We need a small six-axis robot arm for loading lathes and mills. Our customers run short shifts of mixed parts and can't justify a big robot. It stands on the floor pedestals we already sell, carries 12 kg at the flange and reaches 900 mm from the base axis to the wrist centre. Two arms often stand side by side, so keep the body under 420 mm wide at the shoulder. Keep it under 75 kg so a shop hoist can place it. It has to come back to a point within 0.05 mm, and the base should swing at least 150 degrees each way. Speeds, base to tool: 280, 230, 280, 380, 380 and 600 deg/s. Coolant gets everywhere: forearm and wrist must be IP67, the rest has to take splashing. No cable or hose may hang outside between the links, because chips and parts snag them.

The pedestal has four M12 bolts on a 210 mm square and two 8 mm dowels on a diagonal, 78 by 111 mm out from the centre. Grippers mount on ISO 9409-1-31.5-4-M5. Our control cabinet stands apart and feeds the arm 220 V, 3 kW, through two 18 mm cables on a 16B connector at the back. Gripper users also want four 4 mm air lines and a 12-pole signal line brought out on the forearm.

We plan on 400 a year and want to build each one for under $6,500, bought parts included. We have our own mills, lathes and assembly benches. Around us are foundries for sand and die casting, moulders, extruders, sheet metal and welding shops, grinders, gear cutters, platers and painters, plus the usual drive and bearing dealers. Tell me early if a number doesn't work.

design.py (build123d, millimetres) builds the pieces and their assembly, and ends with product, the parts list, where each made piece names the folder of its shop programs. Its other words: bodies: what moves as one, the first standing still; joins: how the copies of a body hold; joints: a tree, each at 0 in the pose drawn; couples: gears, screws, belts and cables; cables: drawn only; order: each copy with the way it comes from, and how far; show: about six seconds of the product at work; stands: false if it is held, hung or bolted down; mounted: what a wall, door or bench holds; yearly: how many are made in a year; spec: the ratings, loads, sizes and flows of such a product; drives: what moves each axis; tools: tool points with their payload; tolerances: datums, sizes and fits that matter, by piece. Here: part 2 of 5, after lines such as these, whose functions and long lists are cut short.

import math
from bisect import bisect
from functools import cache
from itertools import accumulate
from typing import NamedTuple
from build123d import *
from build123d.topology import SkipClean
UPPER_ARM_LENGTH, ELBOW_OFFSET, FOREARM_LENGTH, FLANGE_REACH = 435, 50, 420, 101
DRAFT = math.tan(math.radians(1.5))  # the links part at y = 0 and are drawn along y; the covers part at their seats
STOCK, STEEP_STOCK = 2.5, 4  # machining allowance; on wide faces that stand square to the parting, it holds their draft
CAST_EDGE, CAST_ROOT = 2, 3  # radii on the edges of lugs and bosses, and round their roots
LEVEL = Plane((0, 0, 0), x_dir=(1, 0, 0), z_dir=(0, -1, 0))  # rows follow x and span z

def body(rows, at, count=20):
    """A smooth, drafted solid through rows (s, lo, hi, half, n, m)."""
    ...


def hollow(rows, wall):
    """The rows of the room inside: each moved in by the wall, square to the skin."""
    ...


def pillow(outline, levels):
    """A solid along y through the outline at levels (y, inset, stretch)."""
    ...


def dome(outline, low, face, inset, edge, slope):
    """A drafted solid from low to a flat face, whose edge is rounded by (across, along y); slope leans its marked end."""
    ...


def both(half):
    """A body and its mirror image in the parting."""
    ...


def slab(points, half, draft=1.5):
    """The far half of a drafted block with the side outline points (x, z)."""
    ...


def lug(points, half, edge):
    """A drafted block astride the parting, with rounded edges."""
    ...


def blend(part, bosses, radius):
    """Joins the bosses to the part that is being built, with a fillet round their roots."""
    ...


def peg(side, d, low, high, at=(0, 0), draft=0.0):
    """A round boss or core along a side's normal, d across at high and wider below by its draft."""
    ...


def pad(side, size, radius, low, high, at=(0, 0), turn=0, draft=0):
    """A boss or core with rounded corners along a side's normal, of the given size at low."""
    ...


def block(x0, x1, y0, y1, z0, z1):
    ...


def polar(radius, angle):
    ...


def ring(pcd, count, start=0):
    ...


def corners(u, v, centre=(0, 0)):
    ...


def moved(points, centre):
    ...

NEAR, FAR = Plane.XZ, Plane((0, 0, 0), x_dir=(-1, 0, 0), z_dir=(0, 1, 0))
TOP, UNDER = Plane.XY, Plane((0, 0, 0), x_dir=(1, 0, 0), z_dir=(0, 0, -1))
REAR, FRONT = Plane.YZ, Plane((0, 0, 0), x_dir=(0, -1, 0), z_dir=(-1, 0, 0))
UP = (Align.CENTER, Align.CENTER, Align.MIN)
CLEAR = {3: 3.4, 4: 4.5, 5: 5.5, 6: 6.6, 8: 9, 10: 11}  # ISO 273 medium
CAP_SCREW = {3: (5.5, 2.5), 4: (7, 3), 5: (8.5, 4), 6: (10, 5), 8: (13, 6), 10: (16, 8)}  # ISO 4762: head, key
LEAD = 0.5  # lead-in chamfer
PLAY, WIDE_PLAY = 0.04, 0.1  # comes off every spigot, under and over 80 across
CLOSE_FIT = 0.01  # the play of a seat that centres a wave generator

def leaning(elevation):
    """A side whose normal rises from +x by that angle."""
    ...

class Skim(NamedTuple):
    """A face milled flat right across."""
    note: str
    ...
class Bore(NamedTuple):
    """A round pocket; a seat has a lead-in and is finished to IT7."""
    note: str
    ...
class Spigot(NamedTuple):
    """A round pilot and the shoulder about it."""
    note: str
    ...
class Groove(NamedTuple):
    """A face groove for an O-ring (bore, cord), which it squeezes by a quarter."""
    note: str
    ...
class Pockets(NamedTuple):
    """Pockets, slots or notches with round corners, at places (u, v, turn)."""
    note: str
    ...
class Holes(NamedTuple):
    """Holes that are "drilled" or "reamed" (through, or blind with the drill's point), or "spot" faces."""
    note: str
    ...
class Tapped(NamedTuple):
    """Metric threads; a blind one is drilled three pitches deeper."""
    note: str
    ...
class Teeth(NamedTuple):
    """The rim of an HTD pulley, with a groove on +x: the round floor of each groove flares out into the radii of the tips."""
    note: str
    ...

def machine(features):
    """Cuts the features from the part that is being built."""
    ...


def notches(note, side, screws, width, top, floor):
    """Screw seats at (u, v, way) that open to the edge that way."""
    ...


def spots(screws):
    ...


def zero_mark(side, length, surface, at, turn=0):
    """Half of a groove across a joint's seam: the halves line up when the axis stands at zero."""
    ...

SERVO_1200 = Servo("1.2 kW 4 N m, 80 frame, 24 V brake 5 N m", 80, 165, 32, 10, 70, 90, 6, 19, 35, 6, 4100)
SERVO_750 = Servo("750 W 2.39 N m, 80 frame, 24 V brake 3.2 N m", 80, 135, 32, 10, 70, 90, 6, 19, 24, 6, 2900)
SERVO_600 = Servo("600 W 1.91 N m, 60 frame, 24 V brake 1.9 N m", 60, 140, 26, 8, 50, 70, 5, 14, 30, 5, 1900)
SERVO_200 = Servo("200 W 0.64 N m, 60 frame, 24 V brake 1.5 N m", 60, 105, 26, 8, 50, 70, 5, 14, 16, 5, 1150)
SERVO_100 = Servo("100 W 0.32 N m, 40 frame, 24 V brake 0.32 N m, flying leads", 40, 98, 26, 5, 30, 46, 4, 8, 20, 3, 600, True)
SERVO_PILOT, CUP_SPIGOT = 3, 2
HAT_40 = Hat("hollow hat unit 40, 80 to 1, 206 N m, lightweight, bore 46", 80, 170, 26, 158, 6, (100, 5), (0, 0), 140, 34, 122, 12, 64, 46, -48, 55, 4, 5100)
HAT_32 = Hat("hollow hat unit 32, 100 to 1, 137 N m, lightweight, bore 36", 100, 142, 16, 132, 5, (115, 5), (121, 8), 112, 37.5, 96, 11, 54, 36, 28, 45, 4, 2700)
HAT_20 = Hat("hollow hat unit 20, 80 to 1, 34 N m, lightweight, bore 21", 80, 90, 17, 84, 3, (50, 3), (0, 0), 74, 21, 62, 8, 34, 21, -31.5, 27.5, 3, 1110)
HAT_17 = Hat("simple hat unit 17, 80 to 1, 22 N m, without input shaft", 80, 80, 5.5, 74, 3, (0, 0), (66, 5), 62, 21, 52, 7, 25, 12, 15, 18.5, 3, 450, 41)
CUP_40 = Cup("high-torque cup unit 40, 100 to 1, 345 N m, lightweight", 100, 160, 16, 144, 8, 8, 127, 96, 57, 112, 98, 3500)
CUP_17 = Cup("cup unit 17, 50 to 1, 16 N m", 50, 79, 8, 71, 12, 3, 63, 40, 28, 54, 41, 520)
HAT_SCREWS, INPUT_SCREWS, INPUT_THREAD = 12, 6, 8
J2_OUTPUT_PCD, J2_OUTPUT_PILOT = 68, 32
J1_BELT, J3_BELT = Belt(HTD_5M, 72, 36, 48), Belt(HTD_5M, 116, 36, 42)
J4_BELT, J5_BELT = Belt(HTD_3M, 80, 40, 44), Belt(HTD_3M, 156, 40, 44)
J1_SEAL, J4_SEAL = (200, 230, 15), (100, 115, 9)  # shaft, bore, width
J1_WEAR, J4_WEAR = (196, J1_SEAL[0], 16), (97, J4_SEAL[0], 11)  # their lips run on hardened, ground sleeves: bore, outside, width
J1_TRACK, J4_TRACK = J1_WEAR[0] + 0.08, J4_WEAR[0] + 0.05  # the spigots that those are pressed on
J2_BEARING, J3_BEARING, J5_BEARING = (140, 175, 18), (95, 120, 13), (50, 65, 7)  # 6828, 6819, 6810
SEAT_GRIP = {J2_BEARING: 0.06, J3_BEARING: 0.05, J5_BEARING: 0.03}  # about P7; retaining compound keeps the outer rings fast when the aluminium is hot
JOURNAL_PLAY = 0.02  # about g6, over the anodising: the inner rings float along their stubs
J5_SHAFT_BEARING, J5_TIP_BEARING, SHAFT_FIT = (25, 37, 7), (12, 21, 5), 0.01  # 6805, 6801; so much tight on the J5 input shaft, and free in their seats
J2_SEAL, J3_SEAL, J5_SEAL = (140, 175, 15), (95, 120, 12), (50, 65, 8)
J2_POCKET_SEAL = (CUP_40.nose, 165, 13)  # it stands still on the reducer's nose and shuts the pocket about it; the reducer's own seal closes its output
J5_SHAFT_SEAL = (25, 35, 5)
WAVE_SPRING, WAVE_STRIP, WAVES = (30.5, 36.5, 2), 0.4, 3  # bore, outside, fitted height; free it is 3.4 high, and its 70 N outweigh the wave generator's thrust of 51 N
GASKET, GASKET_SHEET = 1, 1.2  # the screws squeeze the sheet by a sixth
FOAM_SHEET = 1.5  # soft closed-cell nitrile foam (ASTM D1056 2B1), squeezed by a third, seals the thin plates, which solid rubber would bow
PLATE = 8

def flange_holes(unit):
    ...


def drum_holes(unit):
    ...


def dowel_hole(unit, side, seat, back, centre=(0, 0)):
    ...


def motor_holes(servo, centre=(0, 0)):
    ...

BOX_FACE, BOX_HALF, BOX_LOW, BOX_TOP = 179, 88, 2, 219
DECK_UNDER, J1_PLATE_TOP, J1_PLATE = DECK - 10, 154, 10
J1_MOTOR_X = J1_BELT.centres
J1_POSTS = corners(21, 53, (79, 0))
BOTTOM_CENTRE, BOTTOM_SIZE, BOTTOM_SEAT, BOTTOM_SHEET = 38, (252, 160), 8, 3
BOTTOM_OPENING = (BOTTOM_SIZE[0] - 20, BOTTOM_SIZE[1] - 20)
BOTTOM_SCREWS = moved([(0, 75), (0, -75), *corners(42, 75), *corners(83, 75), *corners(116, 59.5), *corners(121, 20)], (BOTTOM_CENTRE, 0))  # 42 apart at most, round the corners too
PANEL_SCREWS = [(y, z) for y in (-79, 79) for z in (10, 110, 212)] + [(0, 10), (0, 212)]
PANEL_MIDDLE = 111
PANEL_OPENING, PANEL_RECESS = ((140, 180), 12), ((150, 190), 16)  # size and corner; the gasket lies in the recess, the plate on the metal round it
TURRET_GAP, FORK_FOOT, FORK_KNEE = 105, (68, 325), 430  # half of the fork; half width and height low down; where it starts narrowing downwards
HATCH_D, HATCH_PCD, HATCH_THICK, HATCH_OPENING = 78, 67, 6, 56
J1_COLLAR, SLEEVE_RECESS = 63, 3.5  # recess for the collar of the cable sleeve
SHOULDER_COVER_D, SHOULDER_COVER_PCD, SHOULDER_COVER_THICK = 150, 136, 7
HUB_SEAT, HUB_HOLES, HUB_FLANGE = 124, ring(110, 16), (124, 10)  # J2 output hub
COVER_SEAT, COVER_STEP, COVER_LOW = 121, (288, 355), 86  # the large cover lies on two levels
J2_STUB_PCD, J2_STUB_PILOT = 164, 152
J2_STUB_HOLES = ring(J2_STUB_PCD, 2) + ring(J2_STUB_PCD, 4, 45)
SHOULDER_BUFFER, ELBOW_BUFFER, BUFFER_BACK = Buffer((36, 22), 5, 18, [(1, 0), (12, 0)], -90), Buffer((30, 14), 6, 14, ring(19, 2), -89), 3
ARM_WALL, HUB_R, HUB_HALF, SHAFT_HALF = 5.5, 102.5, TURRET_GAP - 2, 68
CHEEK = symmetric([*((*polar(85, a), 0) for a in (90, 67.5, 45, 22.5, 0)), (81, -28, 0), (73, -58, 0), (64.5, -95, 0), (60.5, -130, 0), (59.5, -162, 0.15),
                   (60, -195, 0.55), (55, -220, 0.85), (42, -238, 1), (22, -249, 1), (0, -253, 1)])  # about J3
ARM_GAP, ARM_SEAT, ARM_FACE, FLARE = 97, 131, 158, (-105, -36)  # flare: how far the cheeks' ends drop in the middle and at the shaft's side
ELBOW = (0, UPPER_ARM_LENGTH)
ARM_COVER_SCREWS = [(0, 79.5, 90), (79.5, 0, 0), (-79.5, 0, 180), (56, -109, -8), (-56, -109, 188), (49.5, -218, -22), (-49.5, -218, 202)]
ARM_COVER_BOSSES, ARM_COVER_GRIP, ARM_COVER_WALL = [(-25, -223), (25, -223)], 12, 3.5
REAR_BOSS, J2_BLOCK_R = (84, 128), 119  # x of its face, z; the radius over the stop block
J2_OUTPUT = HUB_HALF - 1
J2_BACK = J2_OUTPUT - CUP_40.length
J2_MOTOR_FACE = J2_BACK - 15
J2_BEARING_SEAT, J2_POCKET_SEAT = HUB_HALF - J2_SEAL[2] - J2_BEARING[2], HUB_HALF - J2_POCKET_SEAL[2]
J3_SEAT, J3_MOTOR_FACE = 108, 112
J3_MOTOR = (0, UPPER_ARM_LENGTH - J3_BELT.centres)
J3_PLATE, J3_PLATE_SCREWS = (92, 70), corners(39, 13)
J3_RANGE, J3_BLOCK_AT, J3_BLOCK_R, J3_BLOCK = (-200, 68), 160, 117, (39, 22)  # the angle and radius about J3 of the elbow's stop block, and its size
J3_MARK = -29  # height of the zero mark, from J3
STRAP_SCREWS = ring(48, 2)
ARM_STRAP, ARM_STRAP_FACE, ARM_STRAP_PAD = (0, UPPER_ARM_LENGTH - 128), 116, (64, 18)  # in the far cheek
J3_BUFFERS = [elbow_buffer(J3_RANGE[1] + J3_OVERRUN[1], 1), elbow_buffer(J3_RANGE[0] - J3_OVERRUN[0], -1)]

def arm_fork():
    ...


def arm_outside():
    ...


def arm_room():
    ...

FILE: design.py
ARM_CUTS = [
    *(cut for side in (NEAR, FAR) for cut in (
        Skim("cover seat", side, ARM_SEAT, (180, 350), (0, UPPER_ARM_LENGTH - 85)),
        Skim("hub face", side, HUB_HALF, (214, 214), rise=4),
        Bore("recess at J3", side, HAT_32.od + 1, ARM_SEAT, J3_SEAT, ELBOW),
        Bore("pilot at J3", side, HAT_32.pilot[0], J3_SEAT, ARM_GAP - 1, ELBOW, True),
        Tapped("cover", side, moved(spots(ARM_COVER_SCREWS), ELBOW), 4, ARM_SEAT, 10))),
    Bore("seat of the pocket's seal", NEAR, J2_POCKET_SEAL[1], HUB_HALF, J2_POCKET_SEAT, seat=True),
    Bore("way for the J2 reducer", NEAR, CUP_40.od + 3, J2_POCKET_SEAT, J2_MOTOR_FACE + 7),
    Bore("seat of the motor flange", NEAR, CUP_40.od, J2_MOTOR_FACE + 7, J2_MOTOR_FACE, seat=True),
    Pockets("seat of the motor plate", NEAR, (J3_PLATE[0] + 3, J3_PLATE[1] + 6), 23, ARM_SEAT, J3_MOTOR_FACE, [(*J3_MOTOR, 0)]),
    Tapped("J2 reducer", NEAR, ring(CUP_40.pcd, CUP_40.screws, 22.5), 8, J2_MOTOR_FACE, 18, False),
    Tapped("J3 reducer", NEAR, moved(flange_holes(HAT_32), ELBOW), 5, J3_SEAT, J3_SEAT - ARM_GAP, False),
    Tapped("motor plate", NEAR, moved(J3_PLATE_SCREWS, J3_MOTOR), 5, J3_MOTOR_FACE, 12, False),
    Bore("bearing and seal", FAR, J2_BEARING[1] - SEAT_GRIP[J2_BEARING], HUB_HALF, J2_BEARING_SEAT, seat=True),
    Bore("shoulder of the bearing", FAR, J2_BEARING[1] - 9, J2_BEARING_SEAT, J2_BEARING_SEAT - 6),
    Tapped("J3 stub", FAR, moved(ring(HAT_32.pcd, 6), ELBOW), 5, J3_SEAT, J3_SEAT - ARM_GAP, False),
    Pockets("pad of the harness strap", FAR, [size + 4 for size in ARM_STRAP_PAD], 5, ARM_STRAP_FACE + STOCK, ARM_STRAP_FACE, [(*ARM_STRAP, 0)]),
    Tapped("harness strap", FAR, moved(STRAP_SCREWS, ARM_STRAP), 4, ARM_STRAP_FACE, 8),
    zero_mark(FRONT, 14, HUB_R, (HUB_HALF - 3, 0)),
    zero_mark(REAR, 14, 81, (-ARM_GAP - 3, UPPER_ARM_LENGTH + J3_MARK)),
    Skim("accessory boss", REAR, REAR_BOSS[0], (64, 20), (0, REAR_BOSS[1]), 4),
    Tapped("accessories", REAR, [(-20, REAR_BOSS[1]), (20, REAR_BOSS[1])], 5, REAR_BOSS[0], 9),
]
ARM_JIG = [Tapped("buffer", seat, ELBOW_BUFFER.screws, 4, 0, 10) for seat in J3_BUFFERS]


def make_upper_arm():
    with BuildPart() as part:
        add(arm_outside())
        add(arm_fork(), mode=Mode.SUBTRACT)
        add(arm_room(), mode=Mode.SUBTRACT)
        machine(ARM_CUTS + ARM_JIG)
    return part.part


def shell_cover(outline, seat, face, wall, edge, screws, ear, bosses, boss, proud, slope=0):
    """Outside and room of a cast cover on the far side, with stock on its seat, ears for its screws, and two accessory bosses."""
    low = seat - 2
    with SkipClean(), BuildPart() as room:
        add(dome(outline, low - 1, face - wall, wall - 3 * DRAFT, (edge[0] - wall, edge[1] - wall), slope))
        add([pad(NEAR, (2.6 * ear, ear + 1.5), ear / 2 + 0.5, -face, 2 - low, (-u - polar(0.75 * ear, way)[0], v + polar(0.75 * ear, way)[1]), -way, 1.5) for u, v, way in screws], mode=Mode.SUBTRACT)
        add([peg(NEAR, boss - 3, -face, 12 - face, (-u, v), 2 * DRAFT) for u, v in bosses], mode=Mode.SUBTRACT)
    with SkipClean(), BuildPart() as part:
        add(dome(outline, low, face, -2 * DRAFT, edge, slope))
        add([peg(FAR, boss, face - wall + 0.5, face + proud + 1.5, at, 2 * DRAFT) for at in bosses])
    return part.part, room.part


def cover_cuts(seat, face, size, at, screws, screw, notch, grip, bosses, thread, proud):
    return [
        Skim("seat", NEAR, -seat, size, (-at[0], at[1])),
        Holes("faces of the bosses", FAR, bosses, 16, face + proud + 2, face + proud, "spot"),
        notches("screw seats", FAR, screws, notch, face, seat + grip),
        Holes("screws", FAR, spots(screws), CLEAR[screw], seat + grip, seat),
        Tapped("accessories", FAR, bosses, thread, face + proud, 7),
    ]


@cache
def arm_cover_shapes():
    return shell_cover(CHEEK, ARM_SEAT + GASKET, ARM_FACE, ARM_COVER_WALL, (15, 16), ARM_COVER_SCREWS, 14, ARM_COVER_BOSSES, 14, 2)


ARM_COVER_CUTS = cover_cuts(ARM_SEAT + GASKET, ARM_FACE, (180, 350), (0, -85), ARM_COVER_SCREWS, 4, 10, ARM_COVER_GRIP, ARM_COVER_BOSSES, 5, 2)


def make_upper_arm_cover():
    outside, room = arm_cover_shapes()
    with SkipClean(), BuildPart() as part:
        add(outside)
        add(room, mode=Mode.SUBTRACT)
        machine(ARM_COVER_CUTS)
    return part.part


# ================================================================ elbow housing and its cap (origin: J3)
ELBOW_WALL, ELBOW_HALF, DRUM_R, NECK_FACE = 5, ARM_GAP - 2, 84, 157
ELBOW_ROWS = [  # x, bottom, top, half width, fullness along z and y
    (-160, -14, 114, 64, 2, 2), (-142, -15, 114, 65, 2, 2), (-125, -20, 114, 67, 2.1, 2.1), (-110, -32, 115, 71, 2.3, 2.3), (-95, -45, 116, 75, 2.5, 2.5),
    (-75, -63, 117, 80, 2.7, 2.8), (-50, -81, 119, 85, 2.9, 3.2), (-20, -91, 121, 88, 3, 3.5), (10, -93, 121, 88, 3, 3.5), (40, -86, 115, 87, 3, 3.5),
    (60, -74, 104, 84, 3, 3.4), (78, -57, 86, 77, 2.9, 3.2), (90, -38, 66, 66, 2.7, 2.9), (98, -14, 40, 46, 2.4, 2.5), (101, 3, 21, 18, 2, 2)]
NECK = (0, ELBOW_OFFSET)
ELBOW_LUG = [(-94, -30), (-94, -56), (-70, -56), (-70, -30)]
BARS, BAR_TOP, BAR_HALF = (-119, -84), 119, 32  # accessory bars
BAR_PAD = 102  # underside of the pad under the rear bar; it runs into the bulkhead, which feeds it as it freezes
CAP_LEAN, CAP_SEAT, CAP_GRIP = 20, 70, 7
CAP_SIDE = leaning(CAP_LEAN)
CAP_SCREWS = [(-90, 0, 180), (-84, 32, 155), (-84, -32, 205), (31, 68, 62), (31, -68, -62)]
J4_FLANGE = NECK_FACE - J4_SEAL[2] - HAT_20.flange  # ahead of J3
BULKHEAD = J4_FLANGE - HAT_20.depth
BULKHEAD_BACK, J4_PLATE_FRONT = BULKHEAD - 9, 82
J4_MOTOR = (0, ELBOW_OFFSET - J4_BELT.centres)
J4_POSTS = corners(43, 18, (0, 26))
J3_OUTPUT = J3_SEAT - HAT_32.depth
J3_WEB, J3_PILOT = J3_OUTPUT - 10, 8
CROSSBAR_AT, CROSSBAR_SCREWS = (10, 0), [(0, 67, 90), (0, -67, -90)]  # it carries the harness across the opening under the cap


@cache
def elbow_skin(wall=0):
    rows = hollow(ELBOW_ROWS[:-3], wall) + [(x - wall, lo + wall * 0.6, hi - wall * 0.6, half - wall * 0.8, n, m) for x, lo, hi, half, n, m in ELBOW_ROWS[-3:]]
    return body(rows if wall else ELBOW_ROWS, LEVEL, 26)


def beyond_cap(level):
    return CAP_SIDE.location * block(-150, 150, -120, 120, level, 150)


@cache
def elbow_outside():
    with BuildPart() as part:
        add(elbow_skin())
        add(both(peg(FAR, 2 * DRUM_R, 0, ELBOW_HALF + STOCK, draft=DRAFT)))
        add(beyond_cap(CAP_SEAT + STEEP_STOCK), mode=Mode.SUBTRACT)
        blend(part, lug(ELBOW_LUG, 16, CAST_EDGE), CAST_EDGE)
        blend(part, [lug([(x - 8, 95), (x + 8, 95), (x + 8, BAR_TOP + 2.5), (x - 8, BAR_TOP + 2.5)], BAR_HALF, 2 * CAST_EDGE) for x in BARS], CAST_EDGE)
        stop = pad(NEAR, J3_BLOCK, 10.5, 50, ELBOW_HALF - 1, polar(J3_BLOCK_R, J3_BLOCK_AT), J3_BLOCK_AT - 90, 1.5)
        blend(part, stop.fillet(CAST_EDGE, stop.edges().group_by(Axis.Y)[0]), CAST_ROOT)
    return part.part


@cache
def elbow_room():
    with BuildPart() as room:
        add(elbow_skin(ELBOW_WALL))
        add(peg(FAR, 2 * DRUM_R - 10, 6 - ELBOW_HALF, ELBOW_HALF - 6).cut(beyond_cap(CAP_SEAT - 6)))
        add(block(-200, 2 - BULKHEAD_BACK, -100, 100, -100, 150), mode=Mode.SUBTRACT)
        add(peg(NEAR, 126, J3_WEB - 2, 110), mode=Mode.SUBTRACT)
        add(peg(FAR, 134, 64, 110), mode=Mode.SUBTRACT)
        add([peg(REAR, 12, -BULKHEAD, STOCK - J4_PLATE_FRONT, at, DRAFT) for at in J4_POSTS], mode=Mode.SUBTRACT)
        add(block(-BULKHEAD, BARS[1] + 8, -BAR_HALF, BAR_HALF, BAR_PAD, 130), mode=Mode.SUBTRACT)
        add([pad(CAP_SIDE, (34, 13), 6, CAP_SEAT - 14, CAP_SEAT + STEEP_STOCK, (u + polar(10.5, way)[0], v + polar(10.5, way)[1]), way)
             for u, v, way in CAP_SCREWS + moved(CROSSBAR_SCREWS, CROSSBAR_AT)], mode=Mode.SUBTRACT)
        add(peg(FRONT, 46, 90, BULKHEAD_BACK + 4, J4_MOTOR))  # room ahead of the motor's pulley
        add(peg(FRONT, 48, 90, 125, NECK))
        add(peg(FRONT, 68, BULKHEAD + STOCK, 125, NECK))
        add(peg(FRONT, 104, BULKHEAD + 4 + STOCK, NECK_FACE - 7, NECK))
        add(peg(FRONT, 110, NECK_FACE - 8, NECK_FACE + 30, NECK))
        add(peg(NEAR, 74, 50, 90))
        add(peg(NEAR, 105, J3_OUTPUT + STOCK, ELBOW_HALF + 25, draft=DRAFT))
        add(peg(FAR, 106, 55, ELBOW_HALF + 25, draft=DRAFT))
    return room.part


ELBOW_CUTS = [
    Skim("side", NEAR, ELBOW_HALF, (176, 176), rise=4),
    Bore("way for the J3 reducer", NEAR, HAT_32.drum + 3, ELBOW_HALF, J3_OUTPUT + J3_PILOT),
    Bore("seat of the reducer's output", NEAR, HAT_32.drum, J3_OUTPUT + J3_PILOT, J3_OUTPUT, seat=True),
    Holes("reducer screws", NEAR, drum_holes(HAT_32), CLEAR[5], J3_OUTPUT, J3_WEB - 2),
    dowel_hole(HAT_32, NEAR, J3_OUTPUT, J3_WEB - 2),
    zero_mark(NEAR, 12, 64, (3 - NECK_FACE, ELBOW_OFFSET)),
    Skim("side", FAR, ELBOW_HALF, (176, 176), rise=4),
    Bore("bearing and seal", FAR, J3_BEARING[1] - SEAT_GRIP[J3_BEARING], ELBOW_HALF, ELBOW_HALF - J3_SEAL[2] - J3_BEARING[2], seat=True),
    Bore("shoulder of the bearing", FAR, J3_BEARING[1] - 7, ELBOW_HALF - J3_SEAL[2] - J3_BEARING[2], 63),
    Holes("seats of the reducer screws", FAR, drum_holes(HAT_32), 13, 4 - J3_WEB, -J3_WEB, "spot"),
    Skim("neck", FRONT, NECK_FACE, (136, 136), NECK),
    Bore("seal seat", FRONT, J4_SEAL[1], NECK_FACE, NECK_FACE - J4_SEAL[2], NECK, True),
    Bore("face of the reducer's pilot", FRONT, 96, BULKHEAD + 8, BULKHEAD + 4, NECK),
    Bore("reducer seat", FRONT, HAT_20.drum, BULKHEAD + 4, BULKHEAD, NECK, True),
    Holes("reducer screws", FRONT, moved(drum_holes(HAT_20), NECK), CLEAR[3], BULKHEAD, BULKHEAD_BACK - 2),
    dowel_hole(HAT_20, FRONT, BULKHEAD, BULKHEAD_BACK - 2, NECK),
    Skim("cap seat", CAP_SIDE, CAP_SEAT, (190, 200), (-16, 0), 6),
    Tapped("cap", CAP_SIDE, spots(CAP_SCREWS), 4, CAP_SEAT, 10),
    Tapped("crossbar", CAP_SIDE, spots(moved(CROSSBAR_SCREWS, CROSSBAR_AT)), 4, CAP_SEAT, 8),
    Holes("seats of the reducer screws", REAR, moved(drum_holes(HAT_20), NECK), 8, 4 - BULKHEAD_BACK, -BULKHEAD_BACK, "spot"),
    Holes("motor posts", REAR, J4_POSTS, 15, 4 - J4_PLATE_FRONT, -J4_PLATE_FRONT, "spot"),
    Tapped("motor plate", REAR, J4_POSTS, 4, -J4_PLATE_FRONT, 10),
    zero_mark(REAR, 14, 79, (3 - ELBOW_HALF, J3_MARK)),
    *(Skim("accessory bar", TOP, BAR_TOP, (18, 70), (x, 0), 4) for x in BARS),
    Tapped("accessories", TOP, [(x, y) for x in BARS for y in (-24, 24)], 4, BAR_TOP, 7),
]


def make_elbow_housing():
    with BuildPart() as part:
        add(elbow_outside())
        add(elbow_room(), mode=Mode.SUBTRACT)
        machine(ELBOW_CUTS)
    return part.part


CAP_INSIDE = Plane((0, 0, 0), x_dir=CAP_SIDE.x_dir * -1, z_dir=CAP_SIDE.z_dir * -1)


@cache
def elbow_cap_shapes():
    """Its outside and its room."""
    low = CAP_SEAT + GASKET - 2
    with BuildPart() as room:
        add(elbow_skin(ELBOW_WALL))
        add([pad(CAP_INSIDE, (40, 18), 8.5, -125, 2 - low, (-u - polar(10.5, way)[0], v + polar(10.5, way)[1]), -way, 1.5) for u, v, way in CAP_SCREWS], mode=Mode.SUBTRACT)
    with BuildPart() as drum:
        add(both(peg(FAR, 2 * DRUM_R, 0, ELBOW_HALF + STOCK, draft=DRAFT)))
        add(pad(CAP_SIDE, (180, 2 * ELBOW_HALF), 5, low - 1, 100, draft=2), mode=Mode.INTERSECT)
    with BuildPart() as part:
        add([elbow_skin(), drum.part])
        add(beyond_cap(low), mode=Mode.INTERSECT)
    return part.part, room.part


ELBOW_CAP_CUTS = [
    Skim("seat", CAP_INSIDE, -CAP_SEAT - GASKET, (190, 200), (16, 0)),
    notches("screw seats", CAP_SIDE, CAP_SCREWS, 10, 110, CAP_SEAT + GASKET + CAP_GRIP),
    Holes("screws", CAP_SIDE, spots(CAP_SCREWS), CLEAR[4], CAP_SEAT + GASKET + CAP_GRIP, CAP_SEAT + GASKET),
]


def make_elbow_cap():
    outside, room = elbow_cap_shapes()
    with BuildPart() as part:
        add(outside)
        add(room, mode=Mode.SUBTRACT)
        machine(ELBOW_CAP_CUTS)
    return part.part


# ================================================================ forearm and its covers (origin: wrist centre)
FORE_WALL, FORE_GAP, FORE_SEAT, FORE_FACE, BLADE_R = 4.5, 46.5, 65, 82, 48
FORE_ROOT = FOREARM_LENGTH - NECK_FACE - 2
FORE_END = FOREARM_LENGTH - J4_FLANGE - HAT_20.flange
ROOT_WEB, ROOT_RIB = 8, (52, 10)  # the web that joins the tube to its hub; the radius at which the rib in that corner begins, and its length
TUBE_ROWS = [(45, -43, 43, 48, 2.6, 2.6), (85, -53, 52, 56, 2.6, 2.6), (118, -58, 56, 59, 2.5, 2.5), (160, -61, 59, 61, 2.4, 2.4), (210, -63, 62, 62, 2.2, 2.2),
             (245, -64, 64, 63.5, 2, 2), (FORE_ROOT + STOCK, -64, 64, 64, 2, 2)]
BLADE = [(254, 0, 1), (253.5, -22, 1), (252, -36, 1), (247, -45, 0.8), (237, -BLADE_R, 0.4), *((x, -BLADE_R, 0) for x in (222, 195, 150, 100, 55, 22)),
         *((*polar(BLADE_R, a), 0) for a in (270, 247.5, 225, 202.5, 180))]
BLADE += [(x, -z, share) for x, z, share in BLADE[-2:0:-1]]
FORE_GAP_END, SCOOP = 62, (118, 58, 40)  # scoop: where it leaves the top, and its slope
FORE_COVER_SCREWS = [(43, 0, 0), *((-x, way * 43, way * 90) for x in (33, 126) for way in (1, -1)), (-227, 27, 90), (-227, -27, -90)]  # seen from the far side
FORE_EDGE_SCREWS, FORE_ROOT_SCREWS = FORE_COVER_SCREWS[:5], spots(FORE_COVER_SCREWS[5:])
FORE_COVER_BOSSES, FORE_COVER_GRIP, FORE_COVER_WALL = [(-58, 32.5), (-58, -32.5)], 8, 3.5
PORT_X, PORT_SIZE, PORT_SEAT, PORT_THICK = 186, (80, 56), 58.5, 3
PORT_SCREWS = corners(35, 23)
PORT_OPENING, PORT_RECESS = ((62, 42), 8), ((72, 50), 14)  # size and corner; the gasket lies in the recess, the plate on the metal round it
FORE_BAR = (130, 60)
J5_SEAT, J5_MOTOR_FACE = 53, 52.5
J5_MOTOR = (J5_BELT.centres, 0)
J5_PLATE, J5_PLATE_SCREWS = (92, 64), corners(39, 26)
J4_COLLAR, J4_COLLAR_HOLES, J4_COLLAR_SEAT = (44, 3), ring(33, 4, 45), FORE_END - 10  # the flange of the cable sleeve
SHELF_X, SHELF_FACE, SHELF_SCREWS = 182, 55, [(0, 36.5, 90), (0, -36.5, -90)]  # the shelf of the connectors, under the far cover
J5_MARK = (13, 10, 49.5)  # the pad of the zero mark: length, width, height


def mirrored(points):
    """Points of the far side as the near side has them."""
    return [(-u, v, *(180 - way for way in rest)) for u, v, *rest in points]


@cache
def fore_gap(grow=0):
    """The room in the wrist fork with its two scoops, grown by a wall."""
    half = FORE_GAP + grow
    with BuildPart() as gap:
        add(both(slab([(-75, -75), (FORE_GAP_END + grow, -75), (FORE_GAP_END + grow, 75), (-75, 75)], half)))
        x, z, slope = SCOOP
        for way in (1, -1):
            side = leaning(way * slope)
            edge = side.to_local_coords(Vector(x, 0, way * z))
            add(peg(side, 2 * half - 1, edge.Z - 120, edge.Z + 15, (edge.X - way * (FORE_GAP - 0.5), 0)))
    return gap.part


def blade(inset, reach):
    return both(pillow(BLADE, [(0, inset - DRAFT * FORE_SEAT), (reach, inset + DRAFT * (reach - FORE_SEAT))]))


@cache
def forearm_outside():
    with BuildPart() as part:
        add([body(TUBE_ROWS, LEVEL), blade(0, FORE_SEAT + STOCK)])
        add(peg(REAR, J4_WEAR[0] + 2 * STOCK, FORE_ROOT, FORE_END + STOCK))
        long, wide, high = J5_MARK
        add(Rot(0, 0, 180) * slab(corners(long / 2 + 1.5, 3, (0, high - 1.5)), FORE_GAP + wide))
        half = PORT_SIZE[0] / 2 + 2
        add(both(slab([(PORT_X - half, 44), (PORT_X + half, 44), (PORT_X + half, PORT_SEAT + 2), (PORT_X - half, PORT_SEAT + 2)], PORT_SIZE[1] / 2 + 2)))
        add(both(slab([(FORE_BAR[0] - 6, 46), (FORE_BAR[0] + 6, 46), (FORE_BAR[0] + 6, FORE_BAR[1] + 2), (FORE_BAR[0] - 6, FORE_BAR[1] + 2)], 18)))
    return part.part


@cache
def forearm_room():
    with BuildPart() as room:
        add([body(hollow(TUBE_ROWS, FORE_WALL), LEVEL), blade(FORE_WALL, FORE_SEAT + 14)])
        add(fore_gap(FORE_WALL), mode=Mode.SUBTRACT)
        web, (radius, long) = FORE_ROOT - ROOT_WEB, ROOT_RIB
        with BuildSketch(Plane.XZ):
            Polygon((web, 0), (300, 0), (300, 100), (web - long, 100), (web - long, radius + long), (web, radius), align=None)
        revolve(axis=Axis.X, mode=Mode.SUBTRACT)
        add(pad(TOP, (PORT_SIZE[0] + 16, PORT_SIZE[1] + 2), 3, PORT_SEAT - 9.5, 70, (PORT_X, 0)), mode=Mode.SUBTRACT)
        add([pad(FAR, (30, 12), 5, SHELF_FACE - 12, SHELF_FACE + STOCK, (-SHELF_X, v + polar(10, way)[1]), way) for _, v, way in SHELF_SCREWS], mode=Mode.SUBTRACT)
        add(block(J5_MOTOR[0] - 50, J5_MOTOR[0] + 50, -J5_MOTOR_FACE - STOCK, 9 - J5_MOTOR_FACE, -55, 55), mode=Mode.SUBTRACT)  # web of the J5 motor
        for side, screws in ((NEAR, mirrored(FORE_COVER_SCREWS)), (FAR, FORE_COVER_SCREWS)):
            add(peg(side, 92, 40, J5_SEAT + STOCK), mode=Mode.SUBTRACT)
            add([pad(side, (30, 10), 4.5, FORE_SEAT - 12, FORE_SEAT + 2, (u + polar(10.5, way)[0], v + polar(10.5, way)[1]), way) for u, v, way in screws], mode=Mode.SUBTRACT)
            add(peg(side, 60, 40, 62))
        add(pad(NEAR, (66, 64), 6, 35, 62, J5_MOTOR))
        add(pad(TOP, *PORT_OPENING, 40, 85, (PORT_X, 0)))
        add(peg(REAR, 25, web - 5, FORE_END + 30))
    return room.part


FOREARM_CUTS = [
    *(cut for side, way, screws in ((NEAR, 1, mirrored(FORE_COVER_SCREWS)), (FAR, -1, FORE_COVER_SCREWS)) for cut in (
        Skim("cover seat", side, FORE_SEAT, (316, 106), (way * 103, 0)),
        Bore("recess at J5", side, HAT_17.od + 0.6, FORE_SEAT, J5_SEAT),
        Bore("pilot at J5", side, HAT_17.pilot[0], J5_SEAT, FORE_GAP - 1, seat=True),
        Tapped("cover", side, spots(screws), 3, FORE_SEAT, 8))),
    Pockets("seat of the motor plate", NEAR, (J5_PLATE[0] + 5, J5_PLATE[1] + 3), 6, FORE_SEAT, J5_MOTOR_FACE, [(*J5_MOTOR, 0)]),
    Tapped("J5 reducer", NEAR, flange_holes(HAT_17), 3, J5_SEAT, J5_SEAT - FORE_GAP, False),
    Tapped("motor plate", NEAR, moved(J5_PLATE_SCREWS, J5_MOTOR), 4, J5_MOTOR_FACE, 9, False),
    zero_mark(NEAR, 9, 64, (FORE_ROOT - 1, 0)),
    Tapped("J5 stub", FAR, ring(HAT_17.pcd, 4, 45), 3, J5_SEAT, J5_SEAT - FORE_GAP, False),
    Pockets("seats of the shelf", FAR, (18, 16), 2.5, SHELF_FACE + STOCK, SHELF_FACE, [(-SHELF_X, v - polar(1.5, way)[1], 0) for _, v, way in SHELF_SCREWS]),
    Tapped("shelf", FAR, moved(spots(SHELF_SCREWS), (-SHELF_X, 0)), 4, SHELF_FACE, 8),
    Skim("reducer seat", REAR, FORE_END, (112, 112)),
    Spigot("seat of the wear sleeve", REAR, J4_TRACK, 140, FORE_END, FORE_ROOT),
    Bore("reducer pilot", REAR, HAT_20.lid[0], FORE_END, FORE_END - HAT_20.lid[1] - 0.5, seat=True),
    Bore("flange of the cable sleeve", REAR, J4_COLLAR[0], FORE_END - HAT_20.lid[1] - 0.5, J4_COLLAR_SEAT, seat=True),
    Tapped("cable sleeve", REAR, J4_COLLAR_HOLES, 3, J4_COLLAR_SEAT, J4_COLLAR_SEAT - FORE_ROOT + ROOT_WEB, False),
    Tapped("reducer flange", REAR, flange_holes(HAT_20), 3, FORE_END, 9),
    Pockets("seat of the port plate", TOP, (PORT_SIZE[0] + 6, PORT_SIZE[1] + 8), 5, 65, PORT_SEAT, [(PORT_X, 0, 0)]),
    Skim("accessory bar", TOP, FORE_BAR[1], (14, 40), (FORE_BAR[0], 0), 4),
    Pockets("recess of the gasket", TOP, *PORT_RECESS, PORT_SEAT, PORT_SEAT - GASKET, [(PORT_X, 0, 0)]),
    Tapped("port plate", TOP, moved(PORT_SCREWS, (PORT_X, 0)), 3, PORT_SEAT, 6),
    Tapped("accessories", TOP, [(FORE_BAR[0], y) for y in (-12, 12)], 3, FORE_BAR[1], 4.5),
    zero_mark(TOP, 12, J5_MARK[2], (0, -FORE_GAP - 3), 90),
]


def make_forearm():
    outside, fork, room = forearm_outside(), fore_gap(), forearm_room()
    with SkipClean(), BuildPart() as part:
        add(outside)
        add(fork, mode=Mode.SUBTRACT)
        add(room, mode=Mode.SUBTRACT)
        machine(FOREARM_CUTS)
    return part.part


@cache
def forearm_cover_shapes():
    return shell_cover(BLADE, FORE_SEAT + GASKET, FORE_FACE, FORE_COVER_WALL, (6, 7), FORE_COVER_SCREWS, 12, FORE_COVER_BOSSES, 13, 1, -7)

FOREARM_COVER_CUTS = cover_cuts(FORE_SEAT + GASKET, FORE_FACE, (316, 106), (-103, 0), FORE_EDGE_SCREWS, 3, 8, FORE_COVER_GRIP, FORE_COVER_BOSSES, 4, 1) + [
    Holes("screw seats", FAR, FORE_ROOT_SCREWS, 8, FORE_FACE, FORE_SEAT + GASKET + FORE_COVER_GRIP, "spot"),
    Holes("screws", FAR, FORE_ROOT_SCREWS, CLEAR[3], FORE_SEAT + GASKET + FORE_COVER_GRIP, FORE_SEAT + GASKET)]


def make_forearm_cover():
    outside, room = forearm_cover_shapes()
    with SkipClean(), BuildPart() as part:
        add(outside)
        add(room, mode=Mode.SUBTRACT)
        machine(FOREARM_COVER_CUTS)
    return part.part


# ================================================================ wrist body (origin: wrist centre)
WRIST_R, WRIST_HALF, SNOUT_D = 47, FORE_GAP - 1.5, 85
J6_FLANGE, J6_SPIGOT = 5, (58, 5)  # the motor flange: what shows of it, and its pilot in the wrist
J6_BACK = FLANGE_REACH - CUP_17.length
SNOUT_FACE, SNOUT_O_RING = J6_BACK - J6_FLANGE, (62, 1.5)
J6_MOTOR_FACE = SNOUT_FACE - J6_SPIGOT[1]
J5_OUTPUT = J5_SEAT - HAT_17.depth
J5_WEB = J5_OUTPUT - 6
J5_TIP_SEAT = J5_OUTPUT - J5_TIP_BEARING[2]  # blind: the web behind it shuts the reducer's grease in


@cache
def wrist_outside():
    with BuildPart() as part:
        add(both(peg(FAR, 2 * WRIST_R, 0, WRIST_HALF + 2, draft=DRAFT)))
        add(peg(FRONT, SNOUT_D, 0, SNOUT_FACE + STOCK))
        add([both(slab([(-51, way * 30), (-39, way * 30), (-39, way * 44), (-51, way * 44)], 18)) for way in (1, -1)])
        add([pad(NEAR, (25, 15), 3, 30, WRIST_HALF - 1, (-49, z), draft=2) for z in (14, -15)])
        add(peg(FAR, 56, -WRIST_HALF - 3, -J5_OUTPUT - STOCK, draft=2 * DRAFT), mode=Mode.SUBTRACT)  # pocket of the reducer
    return part.part


@cache
def wrist_room():
    with BuildPart() as room:
        add(peg(FAR, 2 * WRIST_R - 9, 2 - J5_WEB, 26))
        add(pad(FRONT, (51, 54), 9, 0, SNOUT_FACE - 16, (-1.5, 0)))
        add(peg(FRONT, 53, 38, SNOUT_FACE + 25))
        add(peg(FAR, 55, 15, WRIST_HALF + 20, draft=DRAFT))
    return room.part


J5_CENTRING = [Bore("seat of the reducer's output", NEAR, HAT_17.drum, WRIST_HALF, J5_OUTPUT, seat=True),
               Bore("seat of the tip bearing", NEAR, J5_TIP_BEARING[1] + SHAFT_FIT, J5_OUTPUT, J5_TIP_SEAT, seat=True)]
WRIST_CUTS = [
    Skim("side", NEAR, WRIST_HALF, (98, 98), rise=4),
    *J5_CENTRING,
    Bore("relief under the tip bearing", NEAR, J5_TIP_BEARING[1] - 3, J5_TIP_SEAT, J5_TIP_SEAT - 0.5),
    Holes("reducer screws", NEAR, drum_holes(HAT_17), CLEAR[3], J5_OUTPUT, J5_WEB - 2),
    dowel_hole(HAT_17, NEAR, J5_OUTPUT, J5_WEB - 2),
    Skim("side", FAR, WRIST_HALF, (98, 98), rise=4),
    Bore("bearing and seal", FAR, J5_BEARING[1] - SEAT_GRIP[J5_BEARING], WRIST_HALF, WRIST_HALF - J5_SEAL[2] - J5_BEARING[2], seat=True),
    Bore("shoulder of the bearing", FAR, J5_BEARING[1] - 4, WRIST_HALF - J5_SEAL[2] - J5_BEARING[2], 25),
    Holes("seats of the reducer screws", FAR, drum_holes(HAT_17), 7, 4 - J5_WEB, -J5_WEB, "spot"),
    Skim("snout", FRONT, SNOUT_FACE, (92, 92)),
    Bore("seat of the motor flange", FRONT, J6_SPIGOT[0], SNOUT_FACE, SNOUT_FACE - 20, seat=True),
    Groove("O-ring", FRONT, SNOUT_O_RING, SNOUT_FACE),
    Tapped("J6 reducer", FRONT, ring(CUP_17.pcd, CUP_17.screws, 15), 3, SNOUT_FACE, 9),
    Holes("seat of the plug", TOP, [(0, 0)], 9, WRIST_R + 2, WRIST_R, "spot"),
    Tapped("plug", TOP, [(0, 0)], 5, WRIST_R, 5, False),
    zero_mark(TOP, 12, WRIST_R, (0, 3 - WRIST_HALF), 90),
]


def make_wrist_body():
    with BuildPart() as part:
        add(wrist_outside())
        add(wrist_room(), mode=Mode.SUBTRACT)
        machine(WRIST_CUTS)
    return part.part


# ================================================================ turned pieces (axis z)
class Turned(NamedTuple):
    """A turned blank from z = start up: outside and inside are steps (diameter, z where the step ends)."""
    start: float
    outside: list
    inside: list
    cuts: list = []
    edge: float = LEAD

    def contour(self, steps, way):
        """Points (r, z) up the outside (way 1) or the inside (way -1), with a chamfer on each outer corner."""
        points, z0 = [], self.start
        for k, (d, z1) in enumerate(steps):
            before, after = (steps[j][0] if 0 <= j < len(steps) else d - 99 * way for j in (k - 1, k + 1))
            low, high = (self.edge * (d > 0 and way * (d - other) > 2.5 * self.edge) for other in (before, after))
            points += [(d / 2 - way * low, z0), (d / 2, z0 + low)] if low else [(d / 2, z0)]
            points += [(d / 2, z1 - high), (d / 2 - way * high, z1)] if high else [(d / 2, z1)]
            z0 = z1
        return points

    def make(self):
        with BuildPart() as part:
            with BuildSketch(Plane.XZ):
                Polygon(*self.contour(self.outside, 1), *self.contour(self.inside, -1)[::-1], align=None)
            revolve(axis=Axis.Z)
            if self.cuts:
                machine(self.cuts)
        return part.part


HUB_LONG, HUB_GRIP = HUB_SEAT - J2_OUTPUT, 14
HUB_TOP = HUB_LONG + HUB_FLANGE[1]
J2_CAP, J6_CAP, HUB_FLOOR = (25, 7), (10, 4), 10  # sealing caps: behind each are the grease and the motor shaft's end screw
J2_HUB = Turned(-4, [(J2_OUTPUT_PILOT - PLAY, 0), (CUP_40.output - WIDE_PLAY, HUB_LONG), (HUB_FLANGE[0], HUB_TOP)], [(J2_CAP[0], HUB_FLOOR), (42, HUB_TOP)], [
    Holes("seats of the output screws", TOP, ring(J2_OUTPUT_PCD, 8), 18, HUB_TOP, HUB_GRIP, "spot"),
    Holes("output screws", TOP, ring(J2_OUTPUT_PCD, 8), CLEAR[10], HUB_GRIP, 0),
    Holes("turret screws", TOP, HUB_HOLES, CLEAR[6], HUB_TOP, HUB_LONG)])
J2_O_RING, J6_O_RING = (120, 2), (59, 1.5)

GUIDE_GAP, GUIDE_SCREWS = 2, [(-7, 10.5), (7, 10.5)]  # the harness guide stands that far off the J2 motor
GUIDE_FLOOR = SERVO_1200.frame / 2 + GUIDE_GAP
GUIDE_STRAP = 26  # from the J2 axis to the strap on the guide's head
PILLARS, PILLAR, PILLAR_THREADS = [(-47, GUIDE_STRAP), (47, GUIDE_STRAP)], (10, 180), (6.5, 12)  # they carry that head: across flats and length; stud and tapped end


def motor_flange(servo, unit, outside, o_ring, start, more=()):
    """Its two bores are cut in one chucking: they alone centre the wave generator in the reducer."""
    top = outside[-1][1]
    floor = top - CUP_SPIGOT - 0.5
    return Turned(0, outside, [(servo.pilot + CLOSE_FIT, floor), (unit.spigot + CLOSE_FIT, top)], [
        Groove("O-ring", TOP, o_ring, top),
        Holes("reducer screws", TOP, ring(unit.pcd, unit.screws, start), CLEAR[unit.screw], top, outside[-2][1] if len(outside) > 1 else 0),
        Tapped("motor", TOP, motor_holes(servo), servo.screw, floor, floor, False), *more])


J2_MOTOR_FLANGE = motor_flange(SERVO_1200, CUP_40, [(CUP_40.od - WIDE_PLAY, J2_BACK - J2_MOTOR_FACE)], J2_O_RING, 22.5, [
    Tapped("harness guide", UNDER, [(u, -GUIDE_FLOOR - v) for u, v in GUIDE_SCREWS], 4, 0, 8.2), Tapped("pillars", UNDER, [(u, -v) for u, v in PILLARS], 5, 0, 8)])
J6_MOTOR_FLANGE = motor_flange(SERVO_100, CUP_17, [(J6_SPIGOT[0] - PLAY, J6_SPIGOT[1]), (CUP_17.od, J6_SPIGOT[1] + J6_FLANGE)], J6_O_RING, 15)
STUB_FLANGE, J5_STUB_FLANGE = 6, 4
J2_STUB_BORE = 132  # the motors' plugs pass between it and the harness guide
J2_STRAP, J2_EARTH = (-80, -167), (76, -28)
ANCHOR_SCREWS = J2_STUB_HOLES[1::3]  # two of the stub's screws also hold the anchor plate, which carries that strap


def stub(bearing, seal, link, gap, seat, pilot, flange, thick, bore, holes, screw, more=()):
    """A hollow stub; z = 0 is the seat of its flange. Two screws in its jacking threads draw it out."""
    tip = link - seal[2] - bearing[2] - seat
    cuts = [Holes("screws", TOP, holes, CLEAR[screw], thick, 0), Tapped("jacking threads", TOP, ring(2 * math.hypot(*holes[0]), 2, 90), screw, thick, thick, False), *more]
    return Turned(tip, [(bearing[0] - JOURNAL_PLAY, gap - seat), (pilot - (WIDE_PLAY if pilot > 80 else PLAY), 0), (flange, thick)], [(bore, thick)], cuts, 1)


J2_STUB = stub(J2_BEARING, J2_SEAL, HUB_HALF, TURRET_GAP, COVER_SEAT, J2_STUB_PILOT, J2_STUB_PCD + 10, STUB_FLANGE, J2_STUB_BORE, J2_STUB_HOLES, 5,
               [Tapped("earth", TOP, [J2_EARTH], 4, STUB_FLANGE, STUB_FLANGE, False)])
J3_STUB = stub(J3_BEARING, J3_SEAL, ELBOW_HALF, ARM_GAP, J3_SEAT, HAT_32.pilot[0], HAT_32.od, STUB_FLANGE, 84, ring(HAT_32.pcd, 6), 5)
J5_STUB = stub(J5_BEARING, J5_SEAL, WRIST_HALF, FORE_GAP, J5_SEAT, HAT_17.pilot[0], HAT_17.od, J5_STUB_FLANGE, 42, ring(HAT_17.pcd, 4, 45), 3)

# The wrist has no room for a unit with its own hollow shaft: its wave generator sits on a short shaft between two bearings. z = 0 is the seat of the reducer
J5_GENERATOR = (1 - HAT_17.depth, 8 - HAT_17.depth, 14)  # from, to, bore
J5_GENERATOR_SCREWS, J5_GENERATOR_GRIP, J5_GENERATOR_THREAD = ring(22, 4, 45), 3.5, 6
J5_FLANGE_NOSE, J5_FLANGE_PILOT, J5_FLANGE_TOP, J5_FLANGE_FACE = 40, 3, 8, 10.5  # its nose reaches into the flexspline; where its pilot begins, the screws bear, and it ends
J5_SEAL_SEAT = J5_FLANGE_FACE - J5_SHAFT_SEAL[2]  # from the belt inward: lip seal, a web of 1, wave spring, bearing
J5_SPRING_SEAT = J5_SEAL_SEAT - 1
J5_BEARING_TOP, HAT_17_NECK, J5_O_RING = J5_SPRING_SEAT - WAVE_SPRING[2], HAT_17.generator + 3, (50, 1.5)
J5_BEARING_FOOT = J5_BEARING_TOP - J5_SHAFT_BEARING[2]
J5_SHAFT = Turned(-HAT_17.depth - J5_TIP_BEARING[2], [
    (J5_TIP_BEARING[0] + SHAFT_FIT, -HAT_17.depth), (J5_GENERATOR[2] - CLOSE_FIT, J5_GENERATOR[1]), (30, J5_BEARING_FOOT - 2), (28, J5_BEARING_FOOT),
    (J5_SHAFT_BEARING[0] + SHAFT_FIT, HAT_17.end)], [(0, HAT_17.end)], [
    Tapped("pulley", TOP, ring(HAT_17.input_pcd, INPUT_SCREWS), HAT_17.input_screw, HAT_17.end, INPUT_THREAD),
    Tapped("wave generator", UNDER, J5_GENERATOR_SCREWS, 3, -J5_GENERATOR[1], J5_GENERATOR_THREAD)], 0.3)
J5_SHAFT_SEATS = [J5_SHAFT.outside[k] for k in (0, 1, -1)]  # ground in one set-up; the last is hardened where the seal runs
J5_INPUT_FLANGE = Turned(J5_BEARING_FOOT - 0.5, [(J5_FLANGE_NOSE, J5_FLANGE_PILOT), (HAT_17_NECK - CLOSE_FIT, HAT_17.flange), (HAT_17.od, J5_FLANGE_TOP), (64, J5_FLANGE_FACE)], [
    (J5_SHAFT_BEARING[1] + SHAFT_FIT, J5_SPRING_SEAT), (J5_SHAFT_SEAL[0] + 4, J5_SEAL_SEAT), (J5_SHAFT_SEAL[1], J5_FLANGE_FACE)], [
    Groove("O-ring", UNDER, J5_O_RING, -HAT_17.flange),
    Holes("reducer screws", UNDER, flange_holes(HAT_17), CLEAR[HAT_17.screw], -HAT_17.flange, -J5_FLANGE_TOP)], 0.3)


def reducer_pulley(belt, unit, recess, first, web):
    """z = 0 seats on the reducer's input end; the teeth begin at first. For want of an HTD hob, grooves and tips are drilled and milled from a wider rim"""
    tooth = belt.tooth
    over, top = 2 * (belt.radius(belt.driven) - tooth.land), first + tooth.face
    hub = [(math.floor(over - 2 * tooth.depth - 0.4), first)] if first > -recess else []
    pocket = math.ceil(unit.input_pcd + CAP_SCREW[unit.input_screw][0] + 0.8)
    return Turned(-recess, [*hub, (math.ceil(over + 2 * tooth.groove + 1), top)], [(unit.shaft + PLAY, 0), (unit.bore, web), (pocket, top)], [
        Holes("screws", TOP, ring(unit.input_pcd, INPUT_SCREWS), CLEAR[unit.input_screw], web, 0),
        Teeth(f"{tooth.name} teeth", TOP, tooth, belt.driven, top, first)], 0.3)


J1_TEETH, J3_TEETH, J4_TEETH, J5_TEETH = 7, -6, 2.5, -3.5  # from each input end to where its pulley's teeth begin
J1_WEB, J3_PULLEY_WEB, SMALL_WEB = 9, 5, 4
J1_PULLEY, J3_PULLEY = reducer_pulley(J1_BELT, HAT_40, 3, J1_TEETH, J1_WEB), reducer_pulley(J3_BELT, HAT_32, -J3_TEETH, J3_TEETH, J3_PULLEY_WEB)
J4_PULLEY, J5_PULLEY = reducer_pulley(J4_BELT, HAT_20, 3, J4_TEETH, SMALL_WEB), reducer_pulley(J5_BELT, HAT_17, -J5_TEETH, J5_TEETH, SMALL_WEB)
TIE_WIDE, TIE_THICK, TIE_SEAT = 4.8, 1.2, 5.4  # each tie lies in a groove or between notches of that width
SLEEVE_TOP, TONGUE, TONGUE_D, TONGUE_TIE = 11, (11, 21), 22, 16  # both sleeves line the link's wall beyond their collars; that of J4 ends in a grooved tongue for a cable tie
J1_O_RING, SLEEVE_GAP = (59, 1.5), 1.2  # it presses the collar into its recess; what is left of its cord
J1_SLEEVE = Turned(-110, [(HAT_40.bore - 2, SLEEVE_GAP), (J1_COLLAR - 0.1, SLEEVE_RECESS), (HAT_40.bore - 2, SLEEVE_TOP)], [(HAT_40.bore - 7, SLEEVE_TOP)], edge=0.3)
J4_TUBE = (HAT_20.bore - 1, HAT_20.bore - 3)  # screwed to the forearm at z = 0, it stands clear of the fast hollow shaft
J4_SLEEVE = Turned(-75, [(J4_TUBE[0], -J4_COLLAR[1]), (J4_COLLAR[0] - PLAY, 0), (TONGUE_D, TONGUE[1])], [(J4_TUBE[1], TONGUE[1])], [
    Pockets("tongue", TOP, (34, 14), 5, TONGUE[1], TONGUE[0], [(0, 7, 0)]),
    Holes("screws", TOP, J4_COLLAR_HOLES, CLEAR[3], 0, -J4_COLLAR[1])], 0.3)


def round_cover(d, thick, pcd, start):
    screws = [(*polar(pcd / 2, start + 90 * k), start + 90 * k) for k in range(4)]
    return Turned(0, [(d, thick)], [(pcd - 18, thick - 3), (0, thick)], [
        notches("screw seats", TOP, screws, 10, thick, thick - 4), Holes("screws", TOP, spots(screws), CLEAR[4], thick - 4, 0)])


SHOULDER_COVER, HATCH = round_cover(SHOULDER_COVER_D, SHOULDER_COVER_THICK, SHOULDER_COVER_PCD, 0), round_cover(HATCH_D, HATCH_THICK, HATCH_PCD, 45)


def make_j2_output_hub():
    return J2_HUB.make()


def make_j2_motor_flange():
    return J2_MOTOR_FLANGE.make()


def make_j6_motor_flange():
    return J6_MOTOR_FLANGE.make()


def make_j2_stub():
    return J2_STUB.make()


def make_j3_stub():
    return J3_STUB.make()


def make_j5_stub():
    return J5_STUB.make()


def make_j5_input_shaft():
    return J5_SHAFT.make()


def make_j5_input_flange():
    return J5_INPUT_FLANGE.make()


def make_j1_pulley():
    return J1_PULLEY.make()


def make_j3_pulley():
    return J3_PULLEY.make()


def make_j4_pulley():
    return J4_PULLEY.make()


def make_j5_pulley():
    return J5_PULLEY.make()


def make_j1_sleeve():
    return J1_SLEEVE.make()


def make_j4_sleeve():
    with BuildPart() as part:
        add(J4_SLEEVE.make())
        with BuildSketch(Plane.XZ):
            with Locations((TONGUE_D / 2, TONGUE_TIE)):
                Rectangle(TONGUE_D - J4_TUBE[0], TIE_SEAT)
        revolve(axis=Axis.Z, mode=Mode.SUBTRACT)
    return part.part


def make_shoulder_cover():
    return SHOULDER_COVER.make()


def make_hatch():
    return HATCH.make()


# ================================================================ motor plates (origin: middle of the motor's face)
class Plate(NamedTuple):
    """A flat piece: an outline of corners (x, y, radius), anticlockwise, and what is cut in it."""
    outline: list
    thick: float
    cuts: list

    def sketch(self):
        with BuildSketch() as shape:
            Polygon(*spots(self.outline), align=None)
            for x, y, radius in self.outline:
                fillet(shape.vertices().sort_by_distance((x, y, 0))[0], radius)
        return shape.sketch

    def make(self):
        with BuildPart() as part:
            extrude(self.sketch(), amount=self.thick)
            machine(self.cuts)
        return part.part


def oblong(size, radius, centre=(0, 0)):
    return [(u, v, radius) for u, v in corners(size[0] / 2, size[1] / 2, centre)]


def motor_plate(servo, outline, thick, slots, screw, way, more=()):
    """Its slots let the motor slide that way to tension the belt."""
    width = CLEAR[screw]
    return Plate(outline, thick, [
        Bore("motor pilot", TOP, servo.pilot + PLAY, thick, -0.5, seat=True),
        Pockets("tensioning slots", TOP, (width + 3, width), width / 2, thick, -0.5, [(u, v, way) for u, v in slots]),
        Tapped("motor", TOP, motor_holes(servo), servo.screw, thick, thick, False), *more])


BRACKET_SCREWS = [(-36, 48), (-36, 60)]
J1_PLATE_SLOTS, J4_PLATE_SLOTS = moved(J1_POSTS, (-J1_MOTOR_X, 0)), moved(J4_POSTS, (0, -J4_MOTOR[1]))
J1_MOTOR_PLATE = motor_plate(SERVO_750, oblong((84, 132), 5), J1_PLATE, J1_PLATE_SLOTS, 5, 0, [Tapped("harness bracket", TOP, BRACKET_SCREWS, 4, J1_PLATE, J1_PLATE, False)])
J3_MOTOR_PLATE = motor_plate(SERVO_600, oblong(J3_PLATE, 22), PLATE, J3_PLATE_SCREWS, 5, 90)
J4_MOTOR_PLATE = motor_plate(SERVO_200, [(32, -32, 6), (32, -8, 8), (50, 4, 6), (50, 60, 6), (34, 60, 6), (34, 36, 8), (-34, 36, 8), (-34, 60, 6), (-50, 60, 6), (-50, 4, 6), (-32, -8, 8), (-32, -32, 6)],
                             PLATE, J4_PLATE_SLOTS, 4, 90)
J5_MOTOR_PLATE = motor_plate(SERVO_200, oblong(J5_PLATE, 6), PLATE, J5_PLATE_SCREWS, 4, 0)


def make_j1_motor_plate():
    return J1_MOTOR_PLATE.make()


def make_j3_motor_plate():
    return J3_MOTOR_PLATE.make()


def make_j4_motor_plate():
    return J4_MOTOR_PLATE.make()


def make_j5_motor_plate():
    return J5_MOTOR_PLATE.make()


# ================================================================ sheet pieces and gaskets
PANEL, PANEL_SIZE = 4, (2 * BOX_HALF - 2, BOX_TOP - BOX_LOW - 1)  # its x is the robot's y, its y the height
SOCKET_Z, SOCKET_SCREWS = 51, corners(51.5, 16)  # heavy-duty connector, size 16B
AIR_INLETS, USER_INLET, EARTH = [(-48, 123), (-24, 123), (-48, 97), (-24, 97)], (52, 110), (60, 84)  # across the plate
LID_Z, LID_SIZE, LID_THICK, DOOR = 170, (88, 56), 2, (64, 42)
LID_SCREWS, BOARD_POSTS = corners(38, 17, (0, LID_Z)), corners(52, 17, (0, LID_Z))
AIR_PORTS, USER_PORT = [(x, -13) for x in (-22, -7, 8, 23)], (-14, 9)


def window(note, size, radius, thick, at=(0, 0)):
    return Pockets(note, TOP, size, radius, thick, -0.5, [(*at, 0)])


def clear(note, points, screw, thick):
    return Holes(note, TOP, points, CLEAR[screw], thick, 0)


BOTTOM_PLATE = Plate(oblong(BOTTOM_SIZE, 38, (BOTTOM_CENTRE, 0)), BOTTOM_SHEET, [clear("screws", BOTTOM_SCREWS, 4, BOTTOM_SHEET)])
CONNECTOR_PLATE = Plate(oblong(PANEL_SIZE, 5, (0, PANEL_MIDDLE - 0.5)), PANEL, [
    window("main socket", (82, 35), 3, PANEL, (0, SOCKET_Z)), window("battery door", DOOR, 4, PANEL, (0, LID_Z)),
    clear("screws", PANEL_SCREWS, 4, PANEL), clear("board posts", BOARD_POSTS, 3, PANEL),
    Tapped("main socket and earth", TOP, moved(SOCKET_SCREWS, (0, SOCKET_Z)) + [EARTH], 4, PANEL, PANEL, False),
    Tapped("battery lid", TOP, LID_SCREWS, 3, PANEL, PANEL, False),
    Tapped("air inlets", TOP, AIR_INLETS, 12, PANEL, PANEL, False, 1), Tapped("user socket", TOP, [USER_INLET], 16, PANEL, PANEL, False, 1)])
BATTERY_LID = Plate(oblong(LID_SIZE, 5, (0, LID_Z)), LID_THICK, [clear("screws", LID_SCREWS, 3, LID_THICK)])
PORT_PLATE = Plate(oblong(PORT_SIZE, 5), PORT_THICK, [
    clear("screws", PORT_SCREWS, 3, PORT_THICK), Tapped("air ports", TOP, AIR_PORTS, 8, PORT_THICK, PORT_THICK, False, 1),
    Tapped("user socket", TOP, [USER_PORT], 16, PORT_THICK, PORT_THICK, False, 1)])
PANEL_GASKET = Plate(oblong(*PANEL_RECESS, (0, PANEL_MIDDLE)), FOAM_SHEET, [window("opening", *PANEL_OPENING, FOAM_SHEET, (0, PANEL_MIDDLE))])
BOTTOM_GASKET = Plate(BOTTOM_PLATE.outline, GASKET_SHEET, [window("opening", BOTTOM_OPENING, 28, GASKET_SHEET, (BOTTOM_CENTRE, 0)), clear("screws", BOTTOM_SCREWS, 4, GASKET_SHEET)])
LID_GASKET = Plate(BATTERY_LID.outline, FOAM_SHEET, [window("opening", DOOR, 4, FOAM_SHEET, (0, LID_Z)), clear("screws", LID_SCREWS, 3, FOAM_SHEET)])
PORT_GASKET = Plate(oblong(*PORT_RECESS), FOAM_SHEET, [window("opening", *PORT_OPENING, FOAM_SHEET)])


def make_bottom_plate():
    return BOTTOM_PLATE.make()


def make_connector_plate():
    return CONNECTOR_PLATE.make()


def make_battery_lid():
    return BATTERY_LID.make()


def make_port_plate():
    return PORT_PLATE.make()


def make_panel_gasket():
    return PANEL_GASKET.make()


def make_port_gasket():
    return PORT_GASKET.make()


def make_lid_gasket():
    return LID_GASKET.make()


def make_bottom_gasket():
    return BOTTOM_GASKET.make()


def round_gasket(d, opening, screws):
    with BuildPart() as part:
        Cylinder(d / 2, GASKET_SHEET, align=UP)
        machine([Holes("opening", TOP, [(0, 0)], opening, GASKET_SHEET, 0), clear("screws", screws, 4, GASKET_SHEET)])
    return part.part


def make_shoulder_gasket():
    return round_gasket(SHOULDER_COVER_D, HUB_FLANGE[0] + 2, ring(SHOULDER_COVER_PCD, 4))


def make_hatch_gasket():
    return round_gasket(HATCH_D, HATCH_OPENING, ring(HATCH_PCD, 4, 45))


def gasket(outer, inner, screws, screw):
    """A flat band between two closed curves, with an ear about each screw."""
    with BuildSketch() as opening:
        add(Face(inner))
        with Locations(*(Location((u + polar(8, way)[0], v + polar(8, way)[1]), way) for u, v, way in screws)):
            SlotOverall(CLEAR[screw] + 23, CLEAR[screw] + 7, mode=Mode.SUBTRACT)
    with BuildPart() as part:
        extrude(Face(outer), amount=GASKET_SHEET, dir=(0, 0, 1))
        extrude(opening.sketch, amount=GASKET_SHEET, dir=(0, 0, 1), mode=Mode.SUBTRACT)
        machine([clear("screws", spots(screws), screw, GASKET_SHEET)])
    return part.part
